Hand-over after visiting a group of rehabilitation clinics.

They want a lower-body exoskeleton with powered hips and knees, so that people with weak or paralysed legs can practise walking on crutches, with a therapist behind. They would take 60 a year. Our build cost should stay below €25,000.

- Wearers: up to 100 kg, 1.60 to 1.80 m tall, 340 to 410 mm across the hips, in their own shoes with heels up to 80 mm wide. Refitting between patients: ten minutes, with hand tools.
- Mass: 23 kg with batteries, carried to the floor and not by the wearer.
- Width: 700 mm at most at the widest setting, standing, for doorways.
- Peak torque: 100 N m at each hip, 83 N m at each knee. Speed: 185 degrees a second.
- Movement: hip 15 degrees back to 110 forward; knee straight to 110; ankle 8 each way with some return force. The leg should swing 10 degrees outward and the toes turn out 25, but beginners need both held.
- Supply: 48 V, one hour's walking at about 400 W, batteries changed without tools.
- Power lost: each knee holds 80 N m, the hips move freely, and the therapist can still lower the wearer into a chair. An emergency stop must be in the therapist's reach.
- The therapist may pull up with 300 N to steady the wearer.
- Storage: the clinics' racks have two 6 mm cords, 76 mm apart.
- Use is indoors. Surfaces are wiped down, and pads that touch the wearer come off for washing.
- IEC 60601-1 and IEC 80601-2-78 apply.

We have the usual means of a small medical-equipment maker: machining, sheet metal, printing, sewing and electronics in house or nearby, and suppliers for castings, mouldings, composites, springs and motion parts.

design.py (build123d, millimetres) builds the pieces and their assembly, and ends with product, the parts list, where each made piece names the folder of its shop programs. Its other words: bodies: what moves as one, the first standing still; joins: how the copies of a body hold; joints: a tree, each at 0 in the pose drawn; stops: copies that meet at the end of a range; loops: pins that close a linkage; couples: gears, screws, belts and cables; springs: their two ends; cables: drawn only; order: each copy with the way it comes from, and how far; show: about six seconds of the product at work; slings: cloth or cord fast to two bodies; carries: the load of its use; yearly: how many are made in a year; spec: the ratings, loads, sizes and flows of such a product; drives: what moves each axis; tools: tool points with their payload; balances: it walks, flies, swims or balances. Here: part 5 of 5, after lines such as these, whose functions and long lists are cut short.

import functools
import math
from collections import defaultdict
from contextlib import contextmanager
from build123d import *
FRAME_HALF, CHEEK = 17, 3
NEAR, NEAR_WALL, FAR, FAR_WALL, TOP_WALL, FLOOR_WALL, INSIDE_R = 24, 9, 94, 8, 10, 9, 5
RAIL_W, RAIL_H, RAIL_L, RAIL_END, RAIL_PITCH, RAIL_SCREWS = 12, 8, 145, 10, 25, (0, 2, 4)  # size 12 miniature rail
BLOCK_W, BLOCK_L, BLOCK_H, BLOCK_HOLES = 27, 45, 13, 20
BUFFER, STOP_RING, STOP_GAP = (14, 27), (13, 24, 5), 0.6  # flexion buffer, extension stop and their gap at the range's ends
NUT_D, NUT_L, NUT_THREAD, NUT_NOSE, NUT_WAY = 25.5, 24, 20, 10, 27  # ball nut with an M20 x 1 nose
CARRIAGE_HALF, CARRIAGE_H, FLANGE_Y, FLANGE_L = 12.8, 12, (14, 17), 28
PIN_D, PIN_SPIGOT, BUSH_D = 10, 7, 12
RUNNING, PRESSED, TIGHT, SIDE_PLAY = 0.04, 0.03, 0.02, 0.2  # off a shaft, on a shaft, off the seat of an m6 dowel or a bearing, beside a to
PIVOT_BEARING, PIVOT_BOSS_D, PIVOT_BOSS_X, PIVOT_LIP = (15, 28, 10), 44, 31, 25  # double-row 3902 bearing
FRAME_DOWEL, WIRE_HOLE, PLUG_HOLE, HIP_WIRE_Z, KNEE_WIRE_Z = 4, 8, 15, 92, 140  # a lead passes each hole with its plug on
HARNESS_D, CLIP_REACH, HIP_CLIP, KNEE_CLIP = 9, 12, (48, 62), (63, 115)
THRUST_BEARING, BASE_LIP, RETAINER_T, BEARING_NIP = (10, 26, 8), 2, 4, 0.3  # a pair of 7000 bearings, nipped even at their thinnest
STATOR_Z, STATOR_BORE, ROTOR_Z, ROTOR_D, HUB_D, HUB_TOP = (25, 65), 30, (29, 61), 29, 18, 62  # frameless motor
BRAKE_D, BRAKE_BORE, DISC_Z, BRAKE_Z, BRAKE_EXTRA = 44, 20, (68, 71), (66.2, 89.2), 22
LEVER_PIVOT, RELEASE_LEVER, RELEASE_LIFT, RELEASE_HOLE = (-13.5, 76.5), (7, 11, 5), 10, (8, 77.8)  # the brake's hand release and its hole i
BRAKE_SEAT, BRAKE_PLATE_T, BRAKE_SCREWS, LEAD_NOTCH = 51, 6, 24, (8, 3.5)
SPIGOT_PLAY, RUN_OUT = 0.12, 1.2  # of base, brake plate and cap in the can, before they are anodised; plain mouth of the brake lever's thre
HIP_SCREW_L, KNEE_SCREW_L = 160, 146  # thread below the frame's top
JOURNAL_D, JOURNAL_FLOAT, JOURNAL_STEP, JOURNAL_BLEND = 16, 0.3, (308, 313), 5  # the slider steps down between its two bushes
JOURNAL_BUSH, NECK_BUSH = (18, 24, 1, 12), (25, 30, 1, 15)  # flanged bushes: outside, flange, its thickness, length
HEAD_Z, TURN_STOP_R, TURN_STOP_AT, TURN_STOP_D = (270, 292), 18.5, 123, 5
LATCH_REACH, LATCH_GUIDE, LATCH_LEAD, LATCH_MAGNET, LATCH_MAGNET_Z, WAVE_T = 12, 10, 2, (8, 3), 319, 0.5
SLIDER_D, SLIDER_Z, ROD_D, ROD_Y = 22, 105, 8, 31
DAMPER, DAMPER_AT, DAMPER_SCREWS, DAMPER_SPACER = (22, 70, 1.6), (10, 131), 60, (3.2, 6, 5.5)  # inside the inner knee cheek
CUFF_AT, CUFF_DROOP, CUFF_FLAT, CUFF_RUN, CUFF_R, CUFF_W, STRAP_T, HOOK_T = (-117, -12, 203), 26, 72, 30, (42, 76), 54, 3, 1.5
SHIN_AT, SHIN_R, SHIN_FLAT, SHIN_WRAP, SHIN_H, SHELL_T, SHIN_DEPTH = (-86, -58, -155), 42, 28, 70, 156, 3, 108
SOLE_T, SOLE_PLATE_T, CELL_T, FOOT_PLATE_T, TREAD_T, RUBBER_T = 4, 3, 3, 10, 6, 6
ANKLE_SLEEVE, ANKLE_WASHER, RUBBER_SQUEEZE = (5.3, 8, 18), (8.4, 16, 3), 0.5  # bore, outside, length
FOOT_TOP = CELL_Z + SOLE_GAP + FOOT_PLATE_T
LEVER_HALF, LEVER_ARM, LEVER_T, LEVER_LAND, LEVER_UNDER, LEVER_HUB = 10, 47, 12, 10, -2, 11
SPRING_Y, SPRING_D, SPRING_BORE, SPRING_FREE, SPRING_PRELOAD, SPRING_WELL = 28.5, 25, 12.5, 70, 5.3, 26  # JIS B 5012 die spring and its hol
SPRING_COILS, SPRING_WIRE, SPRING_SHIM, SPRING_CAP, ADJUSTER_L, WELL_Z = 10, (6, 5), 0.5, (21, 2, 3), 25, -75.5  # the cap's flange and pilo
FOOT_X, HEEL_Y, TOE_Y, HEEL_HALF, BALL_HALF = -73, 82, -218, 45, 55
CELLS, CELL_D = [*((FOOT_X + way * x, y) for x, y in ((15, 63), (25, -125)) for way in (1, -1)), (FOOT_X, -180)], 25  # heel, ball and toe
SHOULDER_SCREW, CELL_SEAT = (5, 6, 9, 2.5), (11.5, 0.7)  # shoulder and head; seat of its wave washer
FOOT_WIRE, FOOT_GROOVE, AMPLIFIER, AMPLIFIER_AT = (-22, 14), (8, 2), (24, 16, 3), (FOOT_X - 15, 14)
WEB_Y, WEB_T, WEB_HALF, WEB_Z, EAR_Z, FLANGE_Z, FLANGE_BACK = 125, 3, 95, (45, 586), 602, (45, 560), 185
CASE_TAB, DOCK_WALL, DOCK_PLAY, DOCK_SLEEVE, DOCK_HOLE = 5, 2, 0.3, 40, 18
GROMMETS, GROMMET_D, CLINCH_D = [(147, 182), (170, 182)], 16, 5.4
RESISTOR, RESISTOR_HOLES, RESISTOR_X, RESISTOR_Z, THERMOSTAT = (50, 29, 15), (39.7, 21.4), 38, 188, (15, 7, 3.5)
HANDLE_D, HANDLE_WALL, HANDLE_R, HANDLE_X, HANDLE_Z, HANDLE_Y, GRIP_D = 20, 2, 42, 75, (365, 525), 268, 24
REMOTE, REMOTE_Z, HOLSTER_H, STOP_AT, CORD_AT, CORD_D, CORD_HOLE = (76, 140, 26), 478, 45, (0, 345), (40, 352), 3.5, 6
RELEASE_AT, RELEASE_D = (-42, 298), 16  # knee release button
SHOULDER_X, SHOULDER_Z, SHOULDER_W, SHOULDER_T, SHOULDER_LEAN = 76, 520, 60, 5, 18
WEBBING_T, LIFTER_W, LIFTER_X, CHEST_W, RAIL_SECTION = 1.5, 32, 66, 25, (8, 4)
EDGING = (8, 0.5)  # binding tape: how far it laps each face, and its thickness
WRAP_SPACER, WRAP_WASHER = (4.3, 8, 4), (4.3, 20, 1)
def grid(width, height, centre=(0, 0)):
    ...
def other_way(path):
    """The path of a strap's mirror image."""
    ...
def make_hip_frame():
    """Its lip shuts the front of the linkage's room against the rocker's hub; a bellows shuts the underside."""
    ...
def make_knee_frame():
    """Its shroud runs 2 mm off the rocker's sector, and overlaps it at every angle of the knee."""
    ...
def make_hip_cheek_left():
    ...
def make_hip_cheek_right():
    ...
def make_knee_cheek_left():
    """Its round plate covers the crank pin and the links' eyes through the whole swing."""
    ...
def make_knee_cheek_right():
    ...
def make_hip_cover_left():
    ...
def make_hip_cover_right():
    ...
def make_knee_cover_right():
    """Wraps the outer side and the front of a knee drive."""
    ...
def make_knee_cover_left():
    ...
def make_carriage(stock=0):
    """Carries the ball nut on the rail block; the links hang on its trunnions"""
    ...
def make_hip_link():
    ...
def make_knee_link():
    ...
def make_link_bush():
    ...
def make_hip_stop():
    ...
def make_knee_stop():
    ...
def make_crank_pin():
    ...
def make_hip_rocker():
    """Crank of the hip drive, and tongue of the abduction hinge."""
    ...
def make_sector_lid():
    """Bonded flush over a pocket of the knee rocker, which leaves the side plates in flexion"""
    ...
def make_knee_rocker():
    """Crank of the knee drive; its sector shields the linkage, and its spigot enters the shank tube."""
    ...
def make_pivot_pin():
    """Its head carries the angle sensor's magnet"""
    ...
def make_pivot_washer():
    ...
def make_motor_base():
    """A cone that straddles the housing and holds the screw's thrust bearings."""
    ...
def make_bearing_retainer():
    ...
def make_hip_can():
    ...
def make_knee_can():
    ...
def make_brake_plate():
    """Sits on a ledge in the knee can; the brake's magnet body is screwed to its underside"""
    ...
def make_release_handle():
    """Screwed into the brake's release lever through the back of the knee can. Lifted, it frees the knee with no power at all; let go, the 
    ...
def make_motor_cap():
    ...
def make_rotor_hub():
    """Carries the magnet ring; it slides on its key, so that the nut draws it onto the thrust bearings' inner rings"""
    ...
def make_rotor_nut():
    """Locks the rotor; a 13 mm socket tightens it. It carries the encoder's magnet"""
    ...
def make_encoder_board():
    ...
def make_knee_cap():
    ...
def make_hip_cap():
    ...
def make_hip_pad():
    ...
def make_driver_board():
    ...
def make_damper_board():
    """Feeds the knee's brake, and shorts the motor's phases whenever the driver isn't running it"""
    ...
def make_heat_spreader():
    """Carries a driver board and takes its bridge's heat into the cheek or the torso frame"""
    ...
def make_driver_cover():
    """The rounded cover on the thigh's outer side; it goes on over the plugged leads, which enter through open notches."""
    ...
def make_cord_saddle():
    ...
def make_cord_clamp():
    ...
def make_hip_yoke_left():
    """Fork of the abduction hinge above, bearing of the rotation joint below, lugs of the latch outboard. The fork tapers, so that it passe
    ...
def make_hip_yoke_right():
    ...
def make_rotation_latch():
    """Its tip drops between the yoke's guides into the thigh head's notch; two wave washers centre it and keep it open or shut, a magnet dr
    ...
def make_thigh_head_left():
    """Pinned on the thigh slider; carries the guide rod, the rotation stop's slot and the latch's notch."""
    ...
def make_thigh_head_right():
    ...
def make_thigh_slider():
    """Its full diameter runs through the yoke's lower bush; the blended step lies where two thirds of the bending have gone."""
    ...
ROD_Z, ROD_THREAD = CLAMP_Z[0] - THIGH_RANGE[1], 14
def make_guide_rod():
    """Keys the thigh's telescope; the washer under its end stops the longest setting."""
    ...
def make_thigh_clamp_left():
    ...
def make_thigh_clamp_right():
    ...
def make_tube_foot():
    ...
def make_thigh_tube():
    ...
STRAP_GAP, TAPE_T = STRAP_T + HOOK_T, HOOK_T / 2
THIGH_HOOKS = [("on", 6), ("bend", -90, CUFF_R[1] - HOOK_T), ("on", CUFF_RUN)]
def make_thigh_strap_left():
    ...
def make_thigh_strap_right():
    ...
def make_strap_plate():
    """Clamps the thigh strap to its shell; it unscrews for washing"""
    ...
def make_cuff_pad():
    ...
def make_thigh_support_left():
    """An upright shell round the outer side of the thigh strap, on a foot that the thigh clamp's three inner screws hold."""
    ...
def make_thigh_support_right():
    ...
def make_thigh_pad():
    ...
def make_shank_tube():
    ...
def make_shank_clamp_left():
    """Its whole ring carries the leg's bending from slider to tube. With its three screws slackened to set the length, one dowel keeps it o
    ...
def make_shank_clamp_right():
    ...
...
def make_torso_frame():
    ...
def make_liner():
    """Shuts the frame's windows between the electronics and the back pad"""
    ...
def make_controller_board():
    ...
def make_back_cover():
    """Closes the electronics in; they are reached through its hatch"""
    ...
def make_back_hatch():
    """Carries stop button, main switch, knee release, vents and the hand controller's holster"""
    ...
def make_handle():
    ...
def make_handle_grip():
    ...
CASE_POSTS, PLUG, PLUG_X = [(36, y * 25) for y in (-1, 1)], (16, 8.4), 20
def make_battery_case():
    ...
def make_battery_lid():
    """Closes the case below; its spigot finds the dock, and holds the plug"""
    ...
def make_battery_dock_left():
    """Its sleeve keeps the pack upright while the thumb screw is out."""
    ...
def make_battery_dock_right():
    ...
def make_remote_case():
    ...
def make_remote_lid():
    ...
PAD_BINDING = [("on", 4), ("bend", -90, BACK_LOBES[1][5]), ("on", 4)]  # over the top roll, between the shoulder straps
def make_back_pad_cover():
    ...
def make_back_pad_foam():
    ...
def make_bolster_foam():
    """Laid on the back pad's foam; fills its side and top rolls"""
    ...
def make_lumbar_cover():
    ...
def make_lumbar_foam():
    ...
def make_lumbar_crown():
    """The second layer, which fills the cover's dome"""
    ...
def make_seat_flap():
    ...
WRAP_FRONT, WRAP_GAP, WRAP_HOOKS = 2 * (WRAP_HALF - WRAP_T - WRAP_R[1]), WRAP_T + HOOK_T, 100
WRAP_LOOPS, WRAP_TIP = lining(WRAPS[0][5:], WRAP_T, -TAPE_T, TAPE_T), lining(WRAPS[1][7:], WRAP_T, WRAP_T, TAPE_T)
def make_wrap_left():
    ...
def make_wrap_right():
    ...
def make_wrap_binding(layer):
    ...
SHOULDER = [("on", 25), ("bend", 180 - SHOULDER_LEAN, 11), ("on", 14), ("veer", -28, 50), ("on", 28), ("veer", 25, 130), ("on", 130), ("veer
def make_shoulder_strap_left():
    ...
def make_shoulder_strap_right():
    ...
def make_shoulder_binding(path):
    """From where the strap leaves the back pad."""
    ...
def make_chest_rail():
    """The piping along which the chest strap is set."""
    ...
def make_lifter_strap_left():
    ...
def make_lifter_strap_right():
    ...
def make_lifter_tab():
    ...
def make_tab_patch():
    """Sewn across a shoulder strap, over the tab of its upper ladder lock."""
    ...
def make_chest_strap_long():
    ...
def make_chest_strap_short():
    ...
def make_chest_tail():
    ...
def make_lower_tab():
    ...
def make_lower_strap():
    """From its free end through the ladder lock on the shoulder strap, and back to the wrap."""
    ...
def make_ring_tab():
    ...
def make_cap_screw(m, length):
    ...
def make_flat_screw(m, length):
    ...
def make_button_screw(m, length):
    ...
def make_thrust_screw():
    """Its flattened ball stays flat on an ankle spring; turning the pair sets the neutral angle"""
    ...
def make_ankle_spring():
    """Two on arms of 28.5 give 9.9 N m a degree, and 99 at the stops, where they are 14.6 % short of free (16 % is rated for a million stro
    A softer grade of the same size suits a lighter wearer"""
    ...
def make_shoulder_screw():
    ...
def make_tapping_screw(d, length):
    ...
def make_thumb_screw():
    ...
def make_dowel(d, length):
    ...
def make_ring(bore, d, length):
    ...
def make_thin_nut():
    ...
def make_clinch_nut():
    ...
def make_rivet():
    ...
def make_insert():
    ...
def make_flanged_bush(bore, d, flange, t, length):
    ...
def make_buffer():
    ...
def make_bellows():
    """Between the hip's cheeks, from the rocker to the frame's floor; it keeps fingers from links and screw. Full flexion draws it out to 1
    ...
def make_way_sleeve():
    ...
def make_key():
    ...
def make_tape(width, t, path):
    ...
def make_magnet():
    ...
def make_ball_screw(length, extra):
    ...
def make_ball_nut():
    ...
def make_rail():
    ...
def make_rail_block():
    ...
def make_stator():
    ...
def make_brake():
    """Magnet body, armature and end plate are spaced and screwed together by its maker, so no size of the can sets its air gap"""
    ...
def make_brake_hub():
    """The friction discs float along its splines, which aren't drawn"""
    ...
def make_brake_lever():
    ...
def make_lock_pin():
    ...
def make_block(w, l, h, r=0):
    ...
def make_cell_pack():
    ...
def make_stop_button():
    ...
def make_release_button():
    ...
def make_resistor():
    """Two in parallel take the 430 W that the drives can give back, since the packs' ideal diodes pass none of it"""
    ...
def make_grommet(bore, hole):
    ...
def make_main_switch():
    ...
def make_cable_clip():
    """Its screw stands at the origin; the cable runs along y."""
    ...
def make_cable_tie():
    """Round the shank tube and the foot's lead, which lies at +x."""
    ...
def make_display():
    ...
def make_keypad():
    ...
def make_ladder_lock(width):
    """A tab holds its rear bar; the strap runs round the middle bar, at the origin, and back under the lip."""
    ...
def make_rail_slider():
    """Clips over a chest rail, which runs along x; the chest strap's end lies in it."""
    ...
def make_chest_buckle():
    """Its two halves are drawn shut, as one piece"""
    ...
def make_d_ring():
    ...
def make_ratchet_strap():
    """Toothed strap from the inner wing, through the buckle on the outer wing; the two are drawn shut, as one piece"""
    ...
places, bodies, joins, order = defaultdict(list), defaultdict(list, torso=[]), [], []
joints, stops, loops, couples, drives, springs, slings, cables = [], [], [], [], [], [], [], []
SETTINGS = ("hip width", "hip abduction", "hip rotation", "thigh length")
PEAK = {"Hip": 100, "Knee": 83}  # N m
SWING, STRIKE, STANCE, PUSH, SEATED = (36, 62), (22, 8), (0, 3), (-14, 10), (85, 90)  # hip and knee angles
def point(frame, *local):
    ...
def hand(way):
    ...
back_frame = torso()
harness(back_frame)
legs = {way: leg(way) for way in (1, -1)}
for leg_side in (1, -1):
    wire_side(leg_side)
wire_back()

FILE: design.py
# ======================================================================== Pieces
A7075, A6061, A5052, STEEL, NYLON = "aluminium 7075-T6", "aluminium 6061-T6", "aluminium 5052-H32", "alloy steel 42CrMo4", "PA12"
BLACK, BLACK_PLASTIC, CLOTH, PADDING = "#202022 anodised", "#1b1b1d plastic", "#181819 fabric", "#262628 foam"
both = lambda *names: [f"{name} {side}" for name in names for side in ("left", "right")]
MADE = [
    (A7075, BLACK, ["Hip frame", "Knee frame", "Hip rocker", "Knee rocker", "Thigh slider", "Shank slider", "Ankle lever", "Hip slide", "Wing clamp", *both("Hip cheek", "Knee cheek", "Hip yoke", "Thigh head", "Foot plate", "Sole plate")]),
    (A6061, BLACK, ["Motor base", "Hip can", "Knee can", "Motor cap", "Tube foot", "Thigh tube", "Shank tube", "Shin bracket", "Ankle housing", "Pelvic beam", "Beam cleat", *both("Thigh clamp", "Shank clamp", "Thigh support")]),
    (A7075, "aluminium", ["Bearing retainer", "Rotor hub"]),
    (A6061, "aluminium", ["Heat spreader", "Brake plate", "Strap plate"]),
    ("phosphor bronze", "bronze", ["Link bush"]),
    (A5052, BLACK, ["Torso frame", "Handle"]),
    (STEEL, "blackened steel", ["Carriage", "Hip link", "Knee link", "Crank pin", "Ankle pin", "Spring cap"]),
    ("stainless steel 303", "stainless steel", ["Pivot pin", "Pivot washer", "Rotor nut", "Guide rod", "Release handle"]),
    ("stainless steel 430", "stainless steel", ["Rotation latch"]),
    (NYLON, BLACK_PLASTIC, ["Hip cap", "Knee cap", "Hip stop", "Knee stop", "Driver cover", "Cord saddle", "Cord clamp", "Heel cup", "Back cover", "Back hatch", "Battery case", "Battery lid", *both("Battery dock")]),
    (NYLON, "#303034 plastic", both("Hip cover", "Knee cover")),
    (NYLON, "#c9c7c0 plastic", ["Remote case", "Remote lid"]),
    ("ABS", BLACK_PLASTIC, ["Shin shell", "Sector lid"]),
    ("PC", BLACK_PLASTIC, ["Inner wing", "Outer wing"]),
    ("PC V0", BLACK_PLASTIC, ["Liner"]),
    ("rubber", "black rubber", ["Ankle block", "Handle grip"]),
    ("rubber", "#b02a24 rubber", ["Sole"]),
    ("foam", PADDING, ["Back pad foam", "Bolster foam", "Lumbar foam", "Lumbar crown", "Hip pad", "Thigh pad", "Cuff pad", "Shin pad", "Instep pad", "Tread"]),
    ("fabric", CLOTH, ["Back pad cover", "Lumbar cover", "Seat flap", "Shin strap", "Lifter tab", "Tab patch", "Chest strap long", "Chest strap short", "Chest tail", "Lower tab", "Lower strap"]),
    ("fabric", CLOTH, both("Wrap", "Shoulder strap", "Lifter strap", "Thigh strap")),
    ("fabric", "#d8262c fabric", ["Chest rail"]),
    ("FR4", "green", ["Encoder board", "Driver board", "Damper board", "Controller board"]),
]


def thread(male, d, pitch, start, end):
    return {"male": male, "d": d, "pitch": pitch, "from": list(start), "to": list(end)}


def unit(name, material, grams, finish=None, threads=()):
    return {"bought": name, "material": material, "grams": grams, "finish": finish or material, **({"threads": list(threads)} if threads else {})}


def ball_screw(kind, length, extra):
    name, top = f"ball screw 12x4 with M20x1 nut, {length} long, ends machined and keyed", HUB_TOP + extra - 1
    return {f"{kind} ball screw": unit(name, "steel", 170, threads=[thread(True, 6, 1, (0, 0, top + 8.5), (0, 0, top))]),
            f"{kind} ball nut": unit(name, "steel", 80, threads=[thread(True, NUT_THREAD, 1, (0, 0, CARRIAGE_H / 2), (0, 0, CARRIAGE_H / 2 - NUT_NOSE))])}


MOTOR = "frameless brushless motor 50x40, 48 V 230 W, 2900 rpm, 0.75 N m at 5.3 A rated, 2.3 N m at 16 A peak"
BRAKE = "spring-applied twin-disc holding brake 44x23 with hand-release lever, air gap set by its maker, 24 V 9 W, 2.5 N m"  # holds 104 N m at a straight knee and 147 at 90 degrees
RING = "welded D-ring 30x3 on a sew-on webbing tab"
PIVOT = "double-row full-complement ball bearing 3902, 15x28x10, sealed, static rating 5 kN"
GUIDE, THRUST = "miniature linear guide size 12, long block, rail 145 tapped from below", "angular-contact ball bearing 7000, 10x26x8"
BOUGHT = {
    **ball_screw("Hip", HIP_SCREW_L, 0), **ball_screw("Knee", KNEE_SCREW_L, BRAKE_EXTRA),
    "Motor stator": unit(MOTOR, "steel", 300, "copper"), "Motor rotor": unit(MOTOR, "steel", 95),
    "Knee brake lever": unit(BRAKE, "steel", 3, threads=[thread(False, 3, 0.5, (0, LEVER_PIVOT[0] - RELEASE_LEVER[1] + RUN_OUT, LEVER_PIVOT[1]), (0, LEVER_PIVOT[0] - RELEASE_LEVER[1] + 7, LEVER_PIVOT[1]))]),

    "Knee brake": unit(BRAKE, "steel", 170, threads=[thread(False, 3, 0.5, (x, y, BRAKE_Z[1]), (x, y, BRAKE_Z[1] - 6)) for x, y in grid(BRAKE_SCREWS, BRAKE_SCREWS)]), "Knee brake hub": unit(BRAKE, "steel", 30),
    "Key": unit("parallel key DIN 6885 A 3x3x14", "steel", 1),
    "Guide rail": unit(GUIDE, "steel", 94, threads=[thread(False, 4, 0.7, (0, 0, z), (0, -RAIL_H, z)) for z in range(RAIL_END, RAIL_L, RAIL_PITCH)]),
    "Guide block": unit(GUIDE, "steel", 54, threads=[thread(False, 3, 0.5, (x, -BLOCK_H, z), (x, 4 - BLOCK_H, z)) for x, z in grid(BLOCK_HOLES, BLOCK_HOLES)]),
    "Thrust bearing outer ring": unit(THRUST, "steel", 14), "Thrust bearing inner ring": unit(THRUST, "steel", 6),
    "Pivot bearing outer ring": unit(PIVOT, "steel", 16), "Pivot bearing inner ring": unit(PIVOT, "steel", 8),
    "Bush 10x12x25": unit("plain bush 10x12x25", "bronze", 7), "Bush 10x12x20": unit("plain bush 10x12x20", "bronze", 6),
    "Journal bush": unit("flanged plain bush 16x18x12, flange 24x1", "bronze", 7), "Neck bush": unit("flanged plain bush 22x25x15, flange 30x1", "bronze", 16),
    "Buffer": unit("half-round urethane profile 14x7, 27 long, 90 Shore A", "rubber", 2.5, "black rubber"),
    "Ankle spring": unit("die spring JIS B 5012 extra heavy, 25x12.5, 350 N/mm, free length 70", "spring steel", 136, "#5a3a26 paint"),
    "Spring shim": unit("hardened shim washer 13x25x0.5", "spring steel", 1.4, "blackened steel"),
    "Spring adjuster": unit("ball-ended thrust screw M8x25 with a flattened swivel ball", "steel", 7, "blackened steel", [thread(True, 8, 1.25, (0, 0, 1.5 - ADJUSTER_L), (0, 0, 0))]),
    "Shoulder screw": unit("low-head shoulder screw 5x6, M4", "stainless steel", 2.4, threads=[thread(True, 4, 0.7, (0, 0, -SHOULDER_SCREW[1] - 4.5), (0, 0, -SHOULDER_SCREW[1]))]),
    "Wave washer M4": {"bought": "DIN137 M4"}, "Wave washer M5": {"bought": "DIN137 M5"},
    "Stop ring": unit("urethane washer 13x24x5, 90 Shore A", "rubber", 2, "black rubber"),
    "Sensor magnet": unit("diametric sensor magnet 6x2.5", "steel", 0.5), "Latch magnet": {"bought": "MAGNET 8x3"},
    "Lock pin": unit("ball-lock pin 5 with T-handle, grip 45", "stainless steel", 24, "blackened steel"),
    "Load cell": unit("washer load cell 25x3, 2 kN, 3.3 V", "stainless steel", 10),
    "Load-cell amplifier": unit("6-channel load-cell amplifier module 24x16, 3.3 V 0.1 W, serial output", "FR4", 2, "green plastic"),
    "Grommet": unit("split rubber grommet for a 16 hole, 9.5 bore", "rubber", 1.5, "black rubber"), "Cable clip": unit("P-clip 9 mm, M3", "PA6", 1, BLACK_PLASTIC),
    **{f"Sleeve {d}x{length}": unit(f"slit silicone cable sleeve {d}x{d - 1}x{length}", "silicone", 0.3, "black rubber") for d, length in ((8, 8), (15, 3), (15, 9), (18, 3))},
    "Way sleeve": unit("slit flat silicone cable sleeve 14x7x28", "silicone", 0.6, "black rubber"),
    "Cord grommet": unit("strain-relief grommet for a 6 hole and a 3.5 cord", "rubber", 0.5, "black rubber"), "Cable tie": unit("cable tie 3.6x140", "PA6", 0.6, BLACK_PLASTIC),
    "Main switch": unit("rocker switch 21x15, 1 pole, 60 V DC 2 A", "PA6", 5, BLACK_PLASTIC), "Insert M3": {"bought": "INSERT M3x5.7"}, "Rivet": {"bought": "RIVET 4x4.5", "finish": "blackened steel"},
    "Ankle sleeve": unit("spacer 5.3x8x18", "steel", 4), "Ankle washer": unit("urethane washer 8.4x16x3, 90 Shore A", "rubber", 0.5, "black rubber"), "Large washer M5": unit("large washer ISO 7093 M5, 5.3x15x1.2", "stainless steel", 1.5),
    "Tube insert": unit("threaded tube insert M6 for a bore of 16, 20 long", "aluminium", 9, threads=[thread(False, 6, 1, (0, 0, 0), (0, 0, 20))]),
    "Wrap spacer": unit("spacer 4.3x8x4", "aluminium", 0.4), "Wrap washer": unit("penny washer 4.3x20x1", "stainless steel", 2.4),
    "Thermal pad": unit("thermal gap pad 14x21x1", "silicone", 1, "grey rubber"),
    "Cell pack": unit("lithium-ion pack 13S2P 18650, 48 V 5 Ah 30 A, with protection board, fuse and thermistor", "steel", 1280, "#2c5fa8 plastic"),
    "Battery plug": unit("keyed blade plug 60 V 30 A", "PA6", 5, "yellow plastic"), "Battery socket": unit("keyed blade socket 60 V 30 A", "PA6", 5, "yellow plastic"),
    "Stop button": unit("emergency stop switch 22 mm, 2 NC 60 V 2 A", "PC", 40, "red plastic", [thread(True, 22, 1, (0, 0, 0), (0, 0, -12))]),
    "Stop button nut": unit("ring nut M22x1", "PA6", 2, BLACK_PLASTIC, [thread(False, 22, 1, (0, 0, 0), (0, 0, 5))]),
    "Knee release": unit("recessed momentary push button 16 mm, 1 changeover contact, gold, 24 V 0.1 A", "PC", 12, "yellow plastic", [thread(True, RELEASE_D, 1, (0, 0, 0), (0, 0, -12))]),
    "Knee release nut": unit("ring nut M16x1", "PA6", 1, BLACK_PLASTIC, [thread(False, RELEASE_D, 1, (0, 0, 0), (0, 0, 3))]),
    "Brake resistor": unit("aluminium-housed resistor 15 ohm, rated 50 W, 250 W for 5 s", "aluminium", 32),
    "Thermostat": unit("bimetal thermal switch 15x7x3.5, NC, opens at 70 C, 60 V 2 A", "steel", 2),
    "Hip bellows": unit("pleated way cover 33x8 with end tabs, coated polyester, opens to 170", "fabric", 5, CLOTH),
    "Damper spacer": unit("spacer 3.2x6x5.5", "PA6", 0.1, BLACK_PLASTIC),
    "Display": unit("serial display module 52x36, 5 V 0.5 W, with key inputs", "glass", 30, "#20303a plastic"), "Keypad": unit("membrane keypad, 4 keys", "PET", 2, "dark grey plastic"),
    "Ratchet strap": unit("ratchet buckle with toothed strap 22 mm", "PA6", 40, BLACK_PLASTIC),
    "Ladder lock 32": unit("ladder lock for 32 mm webbing", "acetal (POM)", 6, "#2c2c2e plastic"),
    "Ladder lock 25": unit("ladder lock for 25 mm webbing", "acetal (POM)", 5, "#2c2c2e plastic"),
    "Chest buckle": unit("side-release buckle for 25 mm webbing", "acetal (POM)", 14, "#2c2c2e plastic"),
    "Rail slider": unit("sternum-strap slider for 25 mm webbing", "acetal (POM)", 3, "#2c2c2e plastic"),
    **{name: unit("polyester binding tape 22 wide, cut to length", "fabric", grams, CLOTH) for names, grams in ((both("Wrap binding"), 6), (both("Shoulder binding"), 4), (["Pad binding"], 0.4)) for name in names},
    "Thigh hook tape": unit("sew-on hook-and-loop tape 50 wide, both halves", "fabric", 5, CLOTH),
    **{f"{name} {half} tape": unit(f"sew-on {half} tape {width} wide", "fabric", grams, CLOTH)
       for name, half, width, grams in (("Wrap", "loop", WRAP_HOOKS, 14), ("Wrap", "hook", WRAP_HOOKS, 3.5), ("Shin", "loop", 38, 3), ("Shin", "hook", 38, 0.9))},
    "D-ring": unit(RING, "steel", 6, "blackened steel"), "Ring tab": unit(RING, "fabric", 1, CLOTH),
    "Thumb screw": unit("knurled thumb screw M4x10", "steel", 6, "blackened steel", [thread(True, 4, 0.7, (0, 0, 0), (0, 0, -10))]),
    "Stop washer": unit("large washer ISO 7093 M4, 4.3x12x1", "stainless steel", 1), "Washer M8": {"bought": "ISO7089 M8"}, "Thin nut M8": {"bought": "ISO4035 M8"}, "Standoff M3x8": {"bought": "STANDOFF M3x8"},
    "Clinch nut": {"bought": "CLINCH M4"},
}
STANDARDS = {"Cap screw": "ISO4762", "Countersunk screw": "ISO10642", "Button screw": "ISO7380", "Tapping screw": "TAPPING"}
pieces = {name: {"folder": name.lower().replace(" ", "_"), "material": material, "finish": finish} for material, finish, names in MADE for name in names} | BOUGHT
for name in places.keys() - pieces.keys():
    kind, size = name.rsplit(" ", 1)
    if kind == "Dowel":
        d, length = map(int, size.split("x"))
        pieces[name] = unit(f"hardened and ground dowel pin m6, ISO 8734 {size}", "steel", round(0.00785 * math.pi * d**2 / 4 * length, 1))
    else:  # machine screws are set with medium threadlocker, except those of the clamps, hatch and covers; it is no join here
        pieces[name] = {"bought": f"{STANDARDS[kind]} {size}", "finish": "blackened steel"}
pieces["Guide rod"]["threads"] = [thread(True, ROD_D, 1.25, (0, 0, HEAD_Z[0] + ROD_THREAD), (0, 0, HEAD_Z[0]))]
pieces["Release handle"]["threads"] = [thread(True, 3, 0.5, (0, 0, -6), (0, 0, -1))]
for name in ("Inner wing", "Outer wing"):
    pieces[name] |= {"folder": "wing", "flexible": True}
pieces["Ankle lever"]["threads"] = [thread(False, 8, 1.25, (0, y * SPRING_Y, LEVER_TOP), (0, y * SPRING_Y, LEVER_UNDER)) for y in (-1, 1)]
for name in both("Thigh head"):
    pieces[name]["threads"] = [thread(False, ROD_D, 1.25, (0, ROD_Y, HEAD_Z[0]), (0, ROD_Y, HEAD_Z[1]))]


def copies(name, shape):
    return [place * shape for place in places[name]]


if __name__ == "__main__":
    assembly = Compound(children=[
        *copies("Torso frame", make_torso_frame()),  # Torso frame
        *copies("Pelvic beam", make_pelvic_beam()),  # Pelvic beam
        *copies("Beam cleat", make_beam_cleat()),  # Beam cleat
        *copies("Heat spreader", make_heat_spreader()),  # Heat spreader
        *copies("Driver board", make_driver_board()),  # Driver board
        *copies("Controller board", make_controller_board()),  # Controller board
        *copies("Liner", make_liner()),  # Liner
        *copies("Back cover", make_back_cover()),  # Back cover
        *copies("Back hatch", make_back_hatch()),  # Back hatch
        *copies("Handle", make_handle()),  # Handle
        *copies("Handle grip", make_handle_grip()),  # Handle grip
        *copies("Battery dock left", make_battery_dock_left()),  # Battery dock left
        *copies("Battery case", make_battery_case()),  # Battery case
        *copies("Battery lid", make_battery_lid()),  # Battery lid
        *copies("Battery dock right", make_battery_dock_right()),  # Battery dock right
        *copies("Remote case", make_remote_case()),  # Remote case
        *copies("Remote lid", make_remote_lid()),  # Remote lid
        *copies("Wrap left", make_wrap_left()),  # Wrap left
        *copies("Wrap right", make_wrap_right()),  # Wrap right
        *copies("Lumbar foam", make_lumbar_foam()),  # Lumbar foam
        *copies("Lumbar crown", make_lumbar_crown()),  # Lumbar crown
        *copies("Lumbar cover", make_lumbar_cover()),  # Lumbar cover
        *copies("Seat flap", make_seat_flap()),  # Seat flap
        *copies("Back pad foam", make_back_pad_foam()),  # Back pad foam
        *copies("Bolster foam", make_bolster_foam()),  # Bolster foam
        *copies("Back pad cover", make_back_pad_cover()),  # Back pad cover
        *copies("Shoulder strap left", make_shoulder_strap_left()),  # Shoulder strap left
        *copies("Chest rail", make_chest_rail()),  # Chest rail
        *copies("Lifter tab", make_lifter_tab()),  # Lifter tab
        *copies("Lifter strap left", make_lifter_strap_left()),  # Lifter strap left
        *copies("Tab patch", make_tab_patch()),  # Tab patch
        *copies("Lower tab", make_lower_tab()),  # Lower tab
        *copies("Lower strap", make_lower_strap()),  # Lower strap
        *copies("Shoulder strap right", make_shoulder_strap_right()),  # Shoulder strap right
        *copies("Lifter strap right", make_lifter_strap_right()),  # Lifter strap right
        *copies("Chest strap long", make_chest_strap_long()),  # Chest strap long
        *copies("Chest strap short", make_chest_strap_short()),  # Chest strap short
        *copies("Chest tail", make_chest_tail()),  # Chest tail
        *copies("Hip slide", make_hip_slide()),  # Hip slide
        *copies("Hip frame", make_hip_frame()),  # Hip frame
        *copies("Carriage", make_carriage()),  # Carriage
        *copies("Hip rocker", make_hip_rocker()),  # Hip rocker
        *copies("Crank pin", make_crank_pin()),  # Crank pin
        *copies("Hip link", make_hip_link()),  # Hip link
        *copies("Link bush", make_link_bush()),  # Link bush
        *copies("Hip cheek right", make_hip_cheek_right()),  # Hip cheek right
        *copies("Hip cheek left", make_hip_cheek_left()),  # Hip cheek left
        *copies("Pivot pin", make_pivot_pin()),  # Pivot pin
        *copies("Pivot washer", make_pivot_washer()),  # Pivot washer
        *copies("Encoder board", make_encoder_board()),  # Encoder board
        *copies("Hip cap", make_hip_cap()),  # Hip cap
        *copies("Hip pad", make_hip_pad()),  # Hip pad
        *copies("Hip cover left", make_hip_cover_left()),  # Hip cover left
        *copies("Motor base", make_motor_base()),  # Motor base
        *copies("Hip stop", make_hip_stop()),  # Hip stop
        *copies("Bearing retainer", make_bearing_retainer()),  # Bearing retainer
        *copies("Rotor hub", make_rotor_hub()),  # Rotor hub
        *copies("Hip can", make_hip_can()),  # Hip can
        *copies("Rotor nut", make_rotor_nut()),  # Rotor nut
        *copies("Motor cap", make_motor_cap()),  # Motor cap
        *copies("Knee frame", make_knee_frame()),  # Knee frame
        *copies("Knee rocker", make_knee_rocker()),  # Knee rocker
        *copies("Sector lid", make_sector_lid()),  # Sector lid
        *copies("Knee link", make_knee_link()),  # Knee link
        *copies("Knee cheek left", make_knee_cheek_left()),  # Knee cheek left
        *copies("Knee cheek right", make_knee_cheek_right()),  # Knee cheek right
        *copies("Knee cap", make_knee_cap()),  # Knee cap
        *copies("Knee cover left", make_knee_cover_left()),  # Knee cover left
        *copies("Knee cover right", make_knee_cover_right()),  # Knee cover right
        *copies("Knee stop", make_knee_stop()),  # Knee stop
        *copies("Knee can", make_knee_can()),  # Knee can
        *copies("Brake plate", make_brake_plate()),  # Brake plate
        *copies("Release handle", make_release_handle()),  # Release handle
        *copies("Damper board", make_damper_board()),  # Damper board
        *copies("Tube foot", make_tube_foot()),  # Tube foot
        *copies("Thigh tube", make_thigh_tube()),  # Thigh tube
        *copies("Thigh clamp left", make_thigh_clamp_left()),  # Thigh clamp left
        *copies("Thigh support left", make_thigh_support_left()),  # Thigh support left
        *copies("Driver cover", make_driver_cover()),  # Driver cover
        *copies("Cord saddle", make_cord_saddle()),  # Cord saddle
        *copies("Cord clamp", make_cord_clamp()),  # Cord clamp
        *copies("Thigh slider", make_thigh_slider()),  # Thigh slider
        *copies("Thigh head left", make_thigh_head_left()),  # Thigh head left
        *copies("Guide rod", make_guide_rod()),  # Guide rod
        *copies("Hip yoke left", make_hip_yoke_left()),  # Hip yoke left
        *copies("Rotation latch", make_rotation_latch()),  # Rotation latch
        *copies("Shank tube", make_shank_tube()),  # Shank tube
        *copies("Shin bracket", make_shin_bracket()),  # Shin bracket
        *copies("Shin shell", make_shin_shell()),  # Shin shell
        *copies("Shin pad", make_shin_pad()),  # Shin pad
        *copies("Shin strap", make_shin_strap()),  # Shin strap
        *copies("Shank clamp left", make_shank_clamp_left()),  # Shank clamp left
        *copies("Foot plate left", make_foot_plate_left()),  # Foot plate left
        *copies("Ankle block", make_ankle_block()),  # Ankle block
        *copies("Ankle housing", make_ankle_housing()),  # Ankle housing
        *copies("Sole plate left", make_sole_plate_left()),  # Sole plate left
        *copies("Sole", make_sole()),  # Sole
        *copies("Tread", make_tread()),  # Tread
        *copies("Heel cup", make_heel_cup()),  # Heel cup
        *copies("Outer wing", make_wing()),  # Outer wing
        *copies("Inner wing", make_wing()),  # Inner wing
        *copies("Wing clamp", make_wing_clamp()),  # Wing clamp
        *copies("Instep pad", make_instep_pad()),  # Instep pad
        *copies("Ankle lever", make_ankle_lever()),  # Ankle lever
        *copies("Ankle pin", make_ankle_pin()),  # Ankle pin
        *copies("Spring cap", make_spring_cap()),  # Spring cap
        *copies("Shank slider", make_shank_slider()),  # Shank slider
        *copies("Thigh pad", make_thigh_pad()),  # Thigh pad
        *copies("Thigh strap left", make_thigh_strap_left()),  # Thigh strap left
        *copies("Thigh strap right", make_thigh_strap_right()),  # Thigh strap right
        *copies("Strap plate", make_strap_plate()),  # Strap plate
        *copies("Cuff pad", make_cuff_pad()),  # Cuff pad
        *copies("Hip cover right", make_hip_cover_right()),  # Hip cover right
        *copies("Thigh clamp right", make_thigh_clamp_right()),  # Thigh clamp right
        *copies("Thigh support right", make_thigh_support_right()),  # Thigh support right
        *copies("Thigh head right", make_thigh_head_right()),  # Thigh head right
        *copies("Hip yoke right", make_hip_yoke_right()),  # Hip yoke right
        *copies("Shank clamp right", make_shank_clamp_right()),  # Shank clamp right
        *copies("Foot plate right", make_foot_plate_right()),  # Foot plate right
        *copies("Sole plate right", make_sole_plate_right()),  # Sole plate right
        *copies("Standoff M3x8", make_ring(3, 4.2, 8)),  # Standoff M3x8
        *copies("Clinch nut", make_clinch_nut()),  # Clinch nut
        *copies("Grommet", make_grommet(HARNESS_D + 0.5, GROMMET_D)),  # Grommet
        *copies("Sleeve 18x3", make_ring(DOCK_HOLE - 1, DOCK_HOLE, WEB_T)),  # Sleeve 18x3
        *copies("Brake resistor", make_resistor()),  # Brake resistor
        *copies("Thermostat", make_block(*THERMOSTAT, 1)),  # Thermostat
        *copies("Thermal pad", make_block(14, 21, 1, 2)),  # Thermal pad
        *copies("Insert M3", make_insert()),  # Insert M3
        *copies("Stop button", make_stop_button()),  # Stop button
        *copies("Stop button nut", make_ring(22, 30, 5)),  # Stop button nut
        *copies("Main switch", make_main_switch()),  # Main switch
        *copies("Knee release", make_release_button()),  # Knee release
        *copies("Knee release nut", make_ring(RELEASE_D, 21, 3)),  # Knee release nut
        *copies("Tube insert", make_ring(6, HANDLE_D - 2 * HANDLE_WALL - 0.1, 20)),  # Tube insert
        *copies("Cord grommet", make_grommet(CORD_D, CORD_HOLE)),  # Cord grommet
        *copies("Battery socket", make_block(PLUG[1], PLUG[0], 12)),  # Battery socket
        *copies("Cell pack", make_cell_pack()),  # Cell pack
        *copies("Battery plug", make_block(PLUG[1], PLUG[0], 16)),  # Battery plug
        *copies("Thumb screw", make_thumb_screw()),  # Thumb screw
        *copies("Display", make_display()),  # Display
        *copies("Keypad", make_keypad()),  # Keypad
        *copies("Wrap spacer", make_ring(*WRAP_SPACER)),  # Wrap spacer
        *copies("Wrap washer", make_ring(*WRAP_WASHER)),  # Wrap washer
        *copies("Ladder lock 32", make_ladder_lock(LIFTER_W)),  # Ladder lock 32
        *copies("Ladder lock 25", make_ladder_lock(CHEST_W)),  # Ladder lock 25
        *copies("Stop washer", make_ring(4.3, 12, 1)),  # Stop washer
        *copies("Chest buckle", make_chest_buckle()),  # Chest buckle
        *copies("Rail slider", make_rail_slider()),  # Rail slider
        *copies("Wrap binding left", make_wrap_binding(0)),  # Wrap binding left
        *copies("Wrap binding right", make_wrap_binding(1)),  # Wrap binding right
        *copies("Shoulder binding left", make_shoulder_binding(SHOULDER)),  # Shoulder binding left
        *copies("Shoulder binding right", make_shoulder_binding(other_way(SHOULDER))),  # Shoulder binding right
        *copies("Pad binding", make_tape(2 * SHOULDER_X - SHOULDER_W - 2, EDGING[1], PAD_BINDING)),  # Pad binding
        *copies("Wrap hook tape", make_tape(WRAP_HOOKS, TAPE_T, WRAP_TIP)),  # Wrap hook tape
        *copies("Wrap loop tape", make_tape(WRAP_HOOKS, TAPE_T, WRAP_LOOPS)),  # Wrap loop tape
        *copies("Thigh hook tape", make_tape(50, HOOK_T, THIGH_HOOKS)),  # Thigh hook tape
        *copies("Shin hook tape", make_tape(38, TAPE_T, SHIN_HOOKS)),  # Shin hook tape
        *copies("Shin loop tape", make_tape(38, TAPE_T, SHIN_LOOPS)),  # Shin loop tape
        *copies("Ring tab", make_ring_tab()),  # Ring tab
        *copies("D-ring", make_d_ring()),  # D-ring
        *copies("Washer M8", make_ring(8.4, 16, 1.6)),  # Washer M8
        *copies("Sleeve 15x9", make_ring(PLUG_HOLE - 1, PLUG_HOLE, NEAR_WALL)),  # Sleeve 15x9
        *copies("Sleeve 15x3", make_ring(PLUG_HOLE - 1, PLUG_HOLE, CHEEK)),  # Sleeve 15x3
        *copies("Buffer", make_buffer()),  # Buffer
        *copies("Guide rail", make_rail()),  # Guide rail
        *copies("Guide block", make_rail_block()),  # Guide block
        *copies("Hip ball screw", make_ball_screw(HIP_SCREW_L, 0)),  # Hip ball screw
        *copies("Hip ball nut", make_ball_nut()),  # Hip ball nut
        *copies("Bush 10x12x25", make_ring(PIN_D + RUNNING, BUSH_D, 25)),  # Bush 10x12x25
        *copies("Pivot bearing outer ring", make_ring(19.3, *PIVOT_BEARING[1:])),  # Pivot bearing outer ring
        *copies("Pivot bearing inner ring", make_ring(PIVOT_BEARING[0], 19.2, PIVOT_BEARING[2])),  # Pivot bearing inner ring
        *copies("Sensor magnet", make_magnet()),  # Sensor magnet
        *copies("Stop ring", make_ring(*STOP_RING)),  # Stop ring
        *copies("Way sleeve", make_way_sleeve()),  # Way sleeve
        *copies("Key", make_key()),  # Key
        *copies("Thrust bearing outer ring", make_ring(15.2, *THRUST_BEARING[1:])),  # Thrust bearing outer ring
        *copies("Thrust bearing inner ring", make_ring(THRUST_BEARING[0], 15.1, THRUST_BEARING[2])),  # Thrust bearing inner ring
        *copies("Motor rotor", make_ring(HUB_D, ROTOR_D, ROTOR_Z[1] - ROTOR_Z[0])),  # Motor rotor
        *copies("Motor stator", make_stator()),  # Motor stator
        *copies("Cable clip", make_cable_clip()),  # Cable clip
        *copies("Knee ball screw", make_ball_screw(KNEE_SCREW_L, BRAKE_EXTRA)),  # Knee ball screw
        *copies("Knee ball nut", make_ball_nut()),  # Knee ball nut
        *copies("Knee brake", make_brake()),  # Knee brake
        *copies("Knee brake hub", make_brake_hub()),  # Knee brake hub
        *copies("Knee brake lever", make_brake_lever()),  # Knee brake lever
        *copies("Damper spacer", make_ring(*DAMPER_SPACER)),  # Damper spacer
        *copies("Hip bellows", make_bellows()),  # Hip bellows
        *copies("Journal bush", make_flanged_bush(JOURNAL_D, *JOURNAL_BUSH)),  # Journal bush
        *copies("Neck bush", make_flanged_bush(SLIDER_D, *NECK_BUSH)),  # Neck bush
        *copies("Wave washer M4", make_ring(4.3, 9, WAVE_T)),  # Wave washer M4
        *copies("Wave washer M5", make_ring(5.3, 11, WAVE_T)),  # Wave washer M5
        *copies("Latch magnet", make_dowel(*LATCH_MAGNET)),  # Latch magnet
        *copies("Cable tie", make_cable_tie()),  # Cable tie
        *copies("Sleeve 8x8", make_ring(WIRE_HOLE - 1, WIRE_HOLE, FOOT_PLATE_T - FOOT_GROOVE[1])),  # Sleeve 8x8
        *copies("Ankle sleeve", make_ring(*ANKLE_SLEEVE)),  # Ankle sleeve
        *copies("Ankle washer", make_ring(*ANKLE_WASHER)),  # Ankle washer
        *copies("Large washer M5", make_ring(5.3, 15, 1.2)),  # Large washer M5
        *copies("Ankle spring", make_ankle_spring()),  # Ankle spring
        *copies("Spring shim", make_ring(SPRING_BORE + 0.5, SPRING_D, SPRING_SHIM)),  # Spring shim
        *copies("Spring adjuster", make_thrust_screw()),  # Spring adjuster
        *copies("Shoulder screw", make_shoulder_screw()),  # Shoulder screw
        *copies("Load cell", make_ring(SHOULDER_SCREW[0] + 0.3, CELL_D, CELL_T)),  # Load cell
        *copies("Load-cell amplifier", make_block(*AMPLIFIER)),  # Load-cell amplifier
        *copies("Ratchet strap", make_ratchet_strap()),  # Ratchet strap
        *copies("Bush 10x12x20", make_ring(PIN_D + RUNNING, BUSH_D, 20)),  # Bush 10x12x20
        *copies("Thin nut M8", make_thin_nut()),  # Thin nut M8
        *copies("Lock pin", make_lock_pin()),  # Lock pin
        *copies("Rivet", make_rivet()),  # Rivet
        *copies("Button screw M2.5x5", make_button_screw(2.5, 5)),  # Button screw M2.5x5
        *copies("Button screw M3x5", make_button_screw(3, 5)),  # Button screw M3x5
        *copies("Button screw M3x6", make_button_screw(3, 6)),  # Button screw M3x6
        *copies("Button screw M3x8", make_button_screw(3, 8)),  # Button screw M3x8
        *copies("Button screw M4x10", make_button_screw(4, 10)),  # Button screw M4x10
        *copies("Button screw M4x8", make_button_screw(4, 8)),  # Button screw M4x8
        *copies("Button screw M6x12", make_button_screw(6, 12)),  # Button screw M6x12
        *copies("Button screw M6x16", make_button_screw(6, 16)),  # Button screw M6x16
        *copies("Button screw M5x30", make_button_screw(5, 30)),  # Button screw M5x30
        *copies("Button screw M8x35", make_button_screw(8, 35)),  # Button screw M8x35
        *copies("Cap screw M2.5x6", make_cap_screw(2.5, 6)),  # Cap screw M2.5x6
        *copies("Cap screw M2.5x8", make_cap_screw(2.5, 8)),  # Cap screw M2.5x8
        *copies("Cap screw M3x6", make_cap_screw(3, 6)),  # Cap screw M3x6
        *copies("Cap screw M3x8", make_cap_screw(3, 8)),  # Cap screw M3x8
        *copies("Cap screw M3x10", make_cap_screw(3, 10)),  # Cap screw M3x10
        *copies("Cap screw M3x20", make_cap_screw(3, 20)),  # Cap screw M3x20
        *copies("Cap screw M4x10", make_cap_screw(4, 10)),  # Cap screw M4x10
        *copies("Cap screw M5x16", make_cap_screw(5, 16)),  # Cap screw M5x16
        *copies("Cap screw M5x20", make_cap_screw(5, 20)),  # Cap screw M5x20
        *copies("Cap screw M6x25", make_cap_screw(6, 25)),  # Cap screw M6x25
        *copies("Cap screw M8x25", make_cap_screw(8, 25)),  # Cap screw M8x25
        *copies("Countersunk screw M3x6", make_flat_screw(3, 6)),  # Countersunk screw M3x6
        *copies("Countersunk screw M3x8", make_flat_screw(3, 8)),  # Countersunk screw M3x8
        *copies("Countersunk screw M3x10", make_flat_screw(3, 10)),  # Countersunk screw M3x10
        *copies("Countersunk screw M4x8", make_flat_screw(4, 8)),  # Countersunk screw M4x8
        *copies("Countersunk screw M4x12", make_flat_screw(4, 12)),  # Countersunk screw M4x12
        *copies("Countersunk screw M4x14", make_flat_screw(4, 14)),  # Countersunk screw M4x14
        *copies("Countersunk screw M4x20", make_flat_screw(4, 20)),  # Countersunk screw M4x20
        *copies("Countersunk screw M4x30", make_flat_screw(4, 30)),  # Countersunk screw M4x30
        *copies("Countersunk screw M6x16", make_flat_screw(6, 16)),  # Countersunk screw M6x16
        *copies("Dowel 10x40", make_dowel(10, 40)),  # Dowel 10x40
        *copies("Dowel 4x8", make_dowel(4, 8)),  # Dowel 4x8

        *copies("Dowel 4x10", make_dowel(4, 10)),  # Dowel 4x10
        *copies("Dowel 4x12", make_dowel(4, 12)),  # Dowel 4x12
        *copies("Dowel 4x36", make_dowel(4, 36)),  # Dowel 4x36
        *copies("Dowel 4x40", make_dowel(4, 40)),  # Dowel 4x40
        *copies("Dowel 5x12", make_dowel(5, 12)),  # Dowel 5x12
        *copies("Dowel 5x26", make_dowel(5, 26)),  # Dowel 5x26
        *copies("Dowel 5x28", make_dowel(5, 28)),  # Dowel 5x28
        *copies("Dowel 5x40", make_dowel(5, 40)),  # Dowel 5x40
        *copies("Dowel 8x24", make_dowel(8, 24)),  # Dowel 8x24
        *copies("Tapping screw 2.9x9.5", make_tapping_screw(2.9, 9.5)),  # Tapping screw 2.9x9.5
        *copies("Tapping screw 3.5x13", make_tapping_screw(3.5, 13)),  # Tapping screw 3.5x13
    ])


def pose(left_hip, left_knee, right_hip, right_knee, seconds):
    """One position of the four driven axes; the clamped and pinned ones stay as they are set."""
    held = {f"{side} {name}": 0 for side in ("left", "right") for name in SETTINGS}
    return {"move": {"left hip": left_hip, "left knee": left_knee, "right hip": right_hip, "right knee": right_knee, **held}, "seconds": seconds}


product = {
    "name": "Gait-training exoskeleton",
    "yearly": 60,
    "pieces": pieces,
    "bodies": bodies,
    "joins": joins,
    "joints": joints,
    "stops": stops,
    "loops": loops,
    "couples": couples,
    "drives": drives,
    "springs": springs,
    "slings": slings,
    # Supply: two 48 V 5 Ah packs (39 to 54.6 V), 30 A peak together, each through its dock's socket to its own 20 A fuse and ideal diode on the controller board.
    # 48 V motor rail: through four transistors and a slow 15 A fuse a driver; 16 A peak a motor, for which the drivers are sized. The transistors' gate current runs through the stop button's
    # first contact, both resistors' thermal switches and the computer's watchdog; any of them cuts the rail in 2 ms.
    # What the drives give back goes above 57.5 V, through an 8 A fuse, into two brake resistors on the torso frame (440 W); that chopper works with the main switch off too.
    # 48 V safe rail, 0.8 A: behind a 1.5 A fuse, the main switch, the stop button's second contact and a transistor that the watchdog holds on. It alone feeds
    # each driver's 12 V and 3.3 V, and so its gate drivers, and each damper board's 24 V: when it drops, the bridges open and the knees lock.
    # 24 V at each knee, 0.4 A: regulated on the damper board, for the brake and for the relay that shorts the motor's phases 0.13 s after it is let go.
    # 5 V logic rail, 0.6 A: the controller's converter, behind the 1.5 A fuse and the main switch.
    # Hip motors and both hip encoders: the two driver boards in the torso, by a motor lead and two sensor leads each.
    # Knee motors, damper boards, both knee encoders and sole amplifiers: the driver board on each thigh, fed by the leg harness.
    # Each driver's harness carries the motor rail, ground, the safe rail and the CAN pair. No two leads of different jobs on one board share a kind of plug.
    # Stop button: a four-core lead; main switch: two cores; knee release: three cores at 3.3 V, whose two contacts the computer checks against each other
    # before it lowers the wearer on the motors. With no power, each knee's release handle frees its brake, and the shorted motor lets it down at about 45 degrees a second.
    # Hand controller: 5 V 0.2 A and a serial line from the controller, by the coiled cord.
    "cables": cables,
    "order": order,
    # Each leg lifts the leg of a 100 kg wearer, in its thigh strap, its shin strap and on its tread.
    "tools": [{"on": name, "at": at, "payload_kg": kg} for k, way in ((1, 1), (2, -1)) for name, kg, at in
              ((f"Thigh strap {hand(way)}-1", 10, point(legs[way][2], way * CUFF_AT[0], 0, CUFF_AT[2])), (f"Shin shell-{k}", 4.7, point(legs[way][2], way * SHIN_AT[0], 0, SHIN_AT[2])), (f"Tread-{k}", 1.5, point(legs[way][3], way * FOOT_X, -40, FOOT_TOP)))],
    "balances": True,  # the wearer balances it, on crutches; empty, it hangs from the frame's two eyes
    "show": [pose(*SWING, *STANCE, 0.6), pose(*STRIKE, *PUSH, 0.6), pose(*STANCE, *SWING, 0.6), pose(*PUSH, *STRIKE, 0.6),
             pose(*SWING, *STANCE, 0.6), pose(0, 0, 0, 0, 0.6), pose(*SEATED, *SEATED, 1.3), pose(0, 0, 0, 0, 1.3)],
    "carries": [{"on": ["Tread-1", "Tread-2"], "newtons": 1000}, {"on": ["Handle-1", "Handle-2"], "newtons": 300, "way": [0, 0, 1]}],
    # 400 W is an estimate of the draw in walking; the loads are the drives' peak torques.
    "spec": {"grams": 23000, "volts": 48, "watts": 400, "run_hours": 1,
             "loads": [{"joint": f"{side} {name.lower()}", "newton_metres": peak} for side in ("left", "right") for name, peak in PEAK.items()]},
}
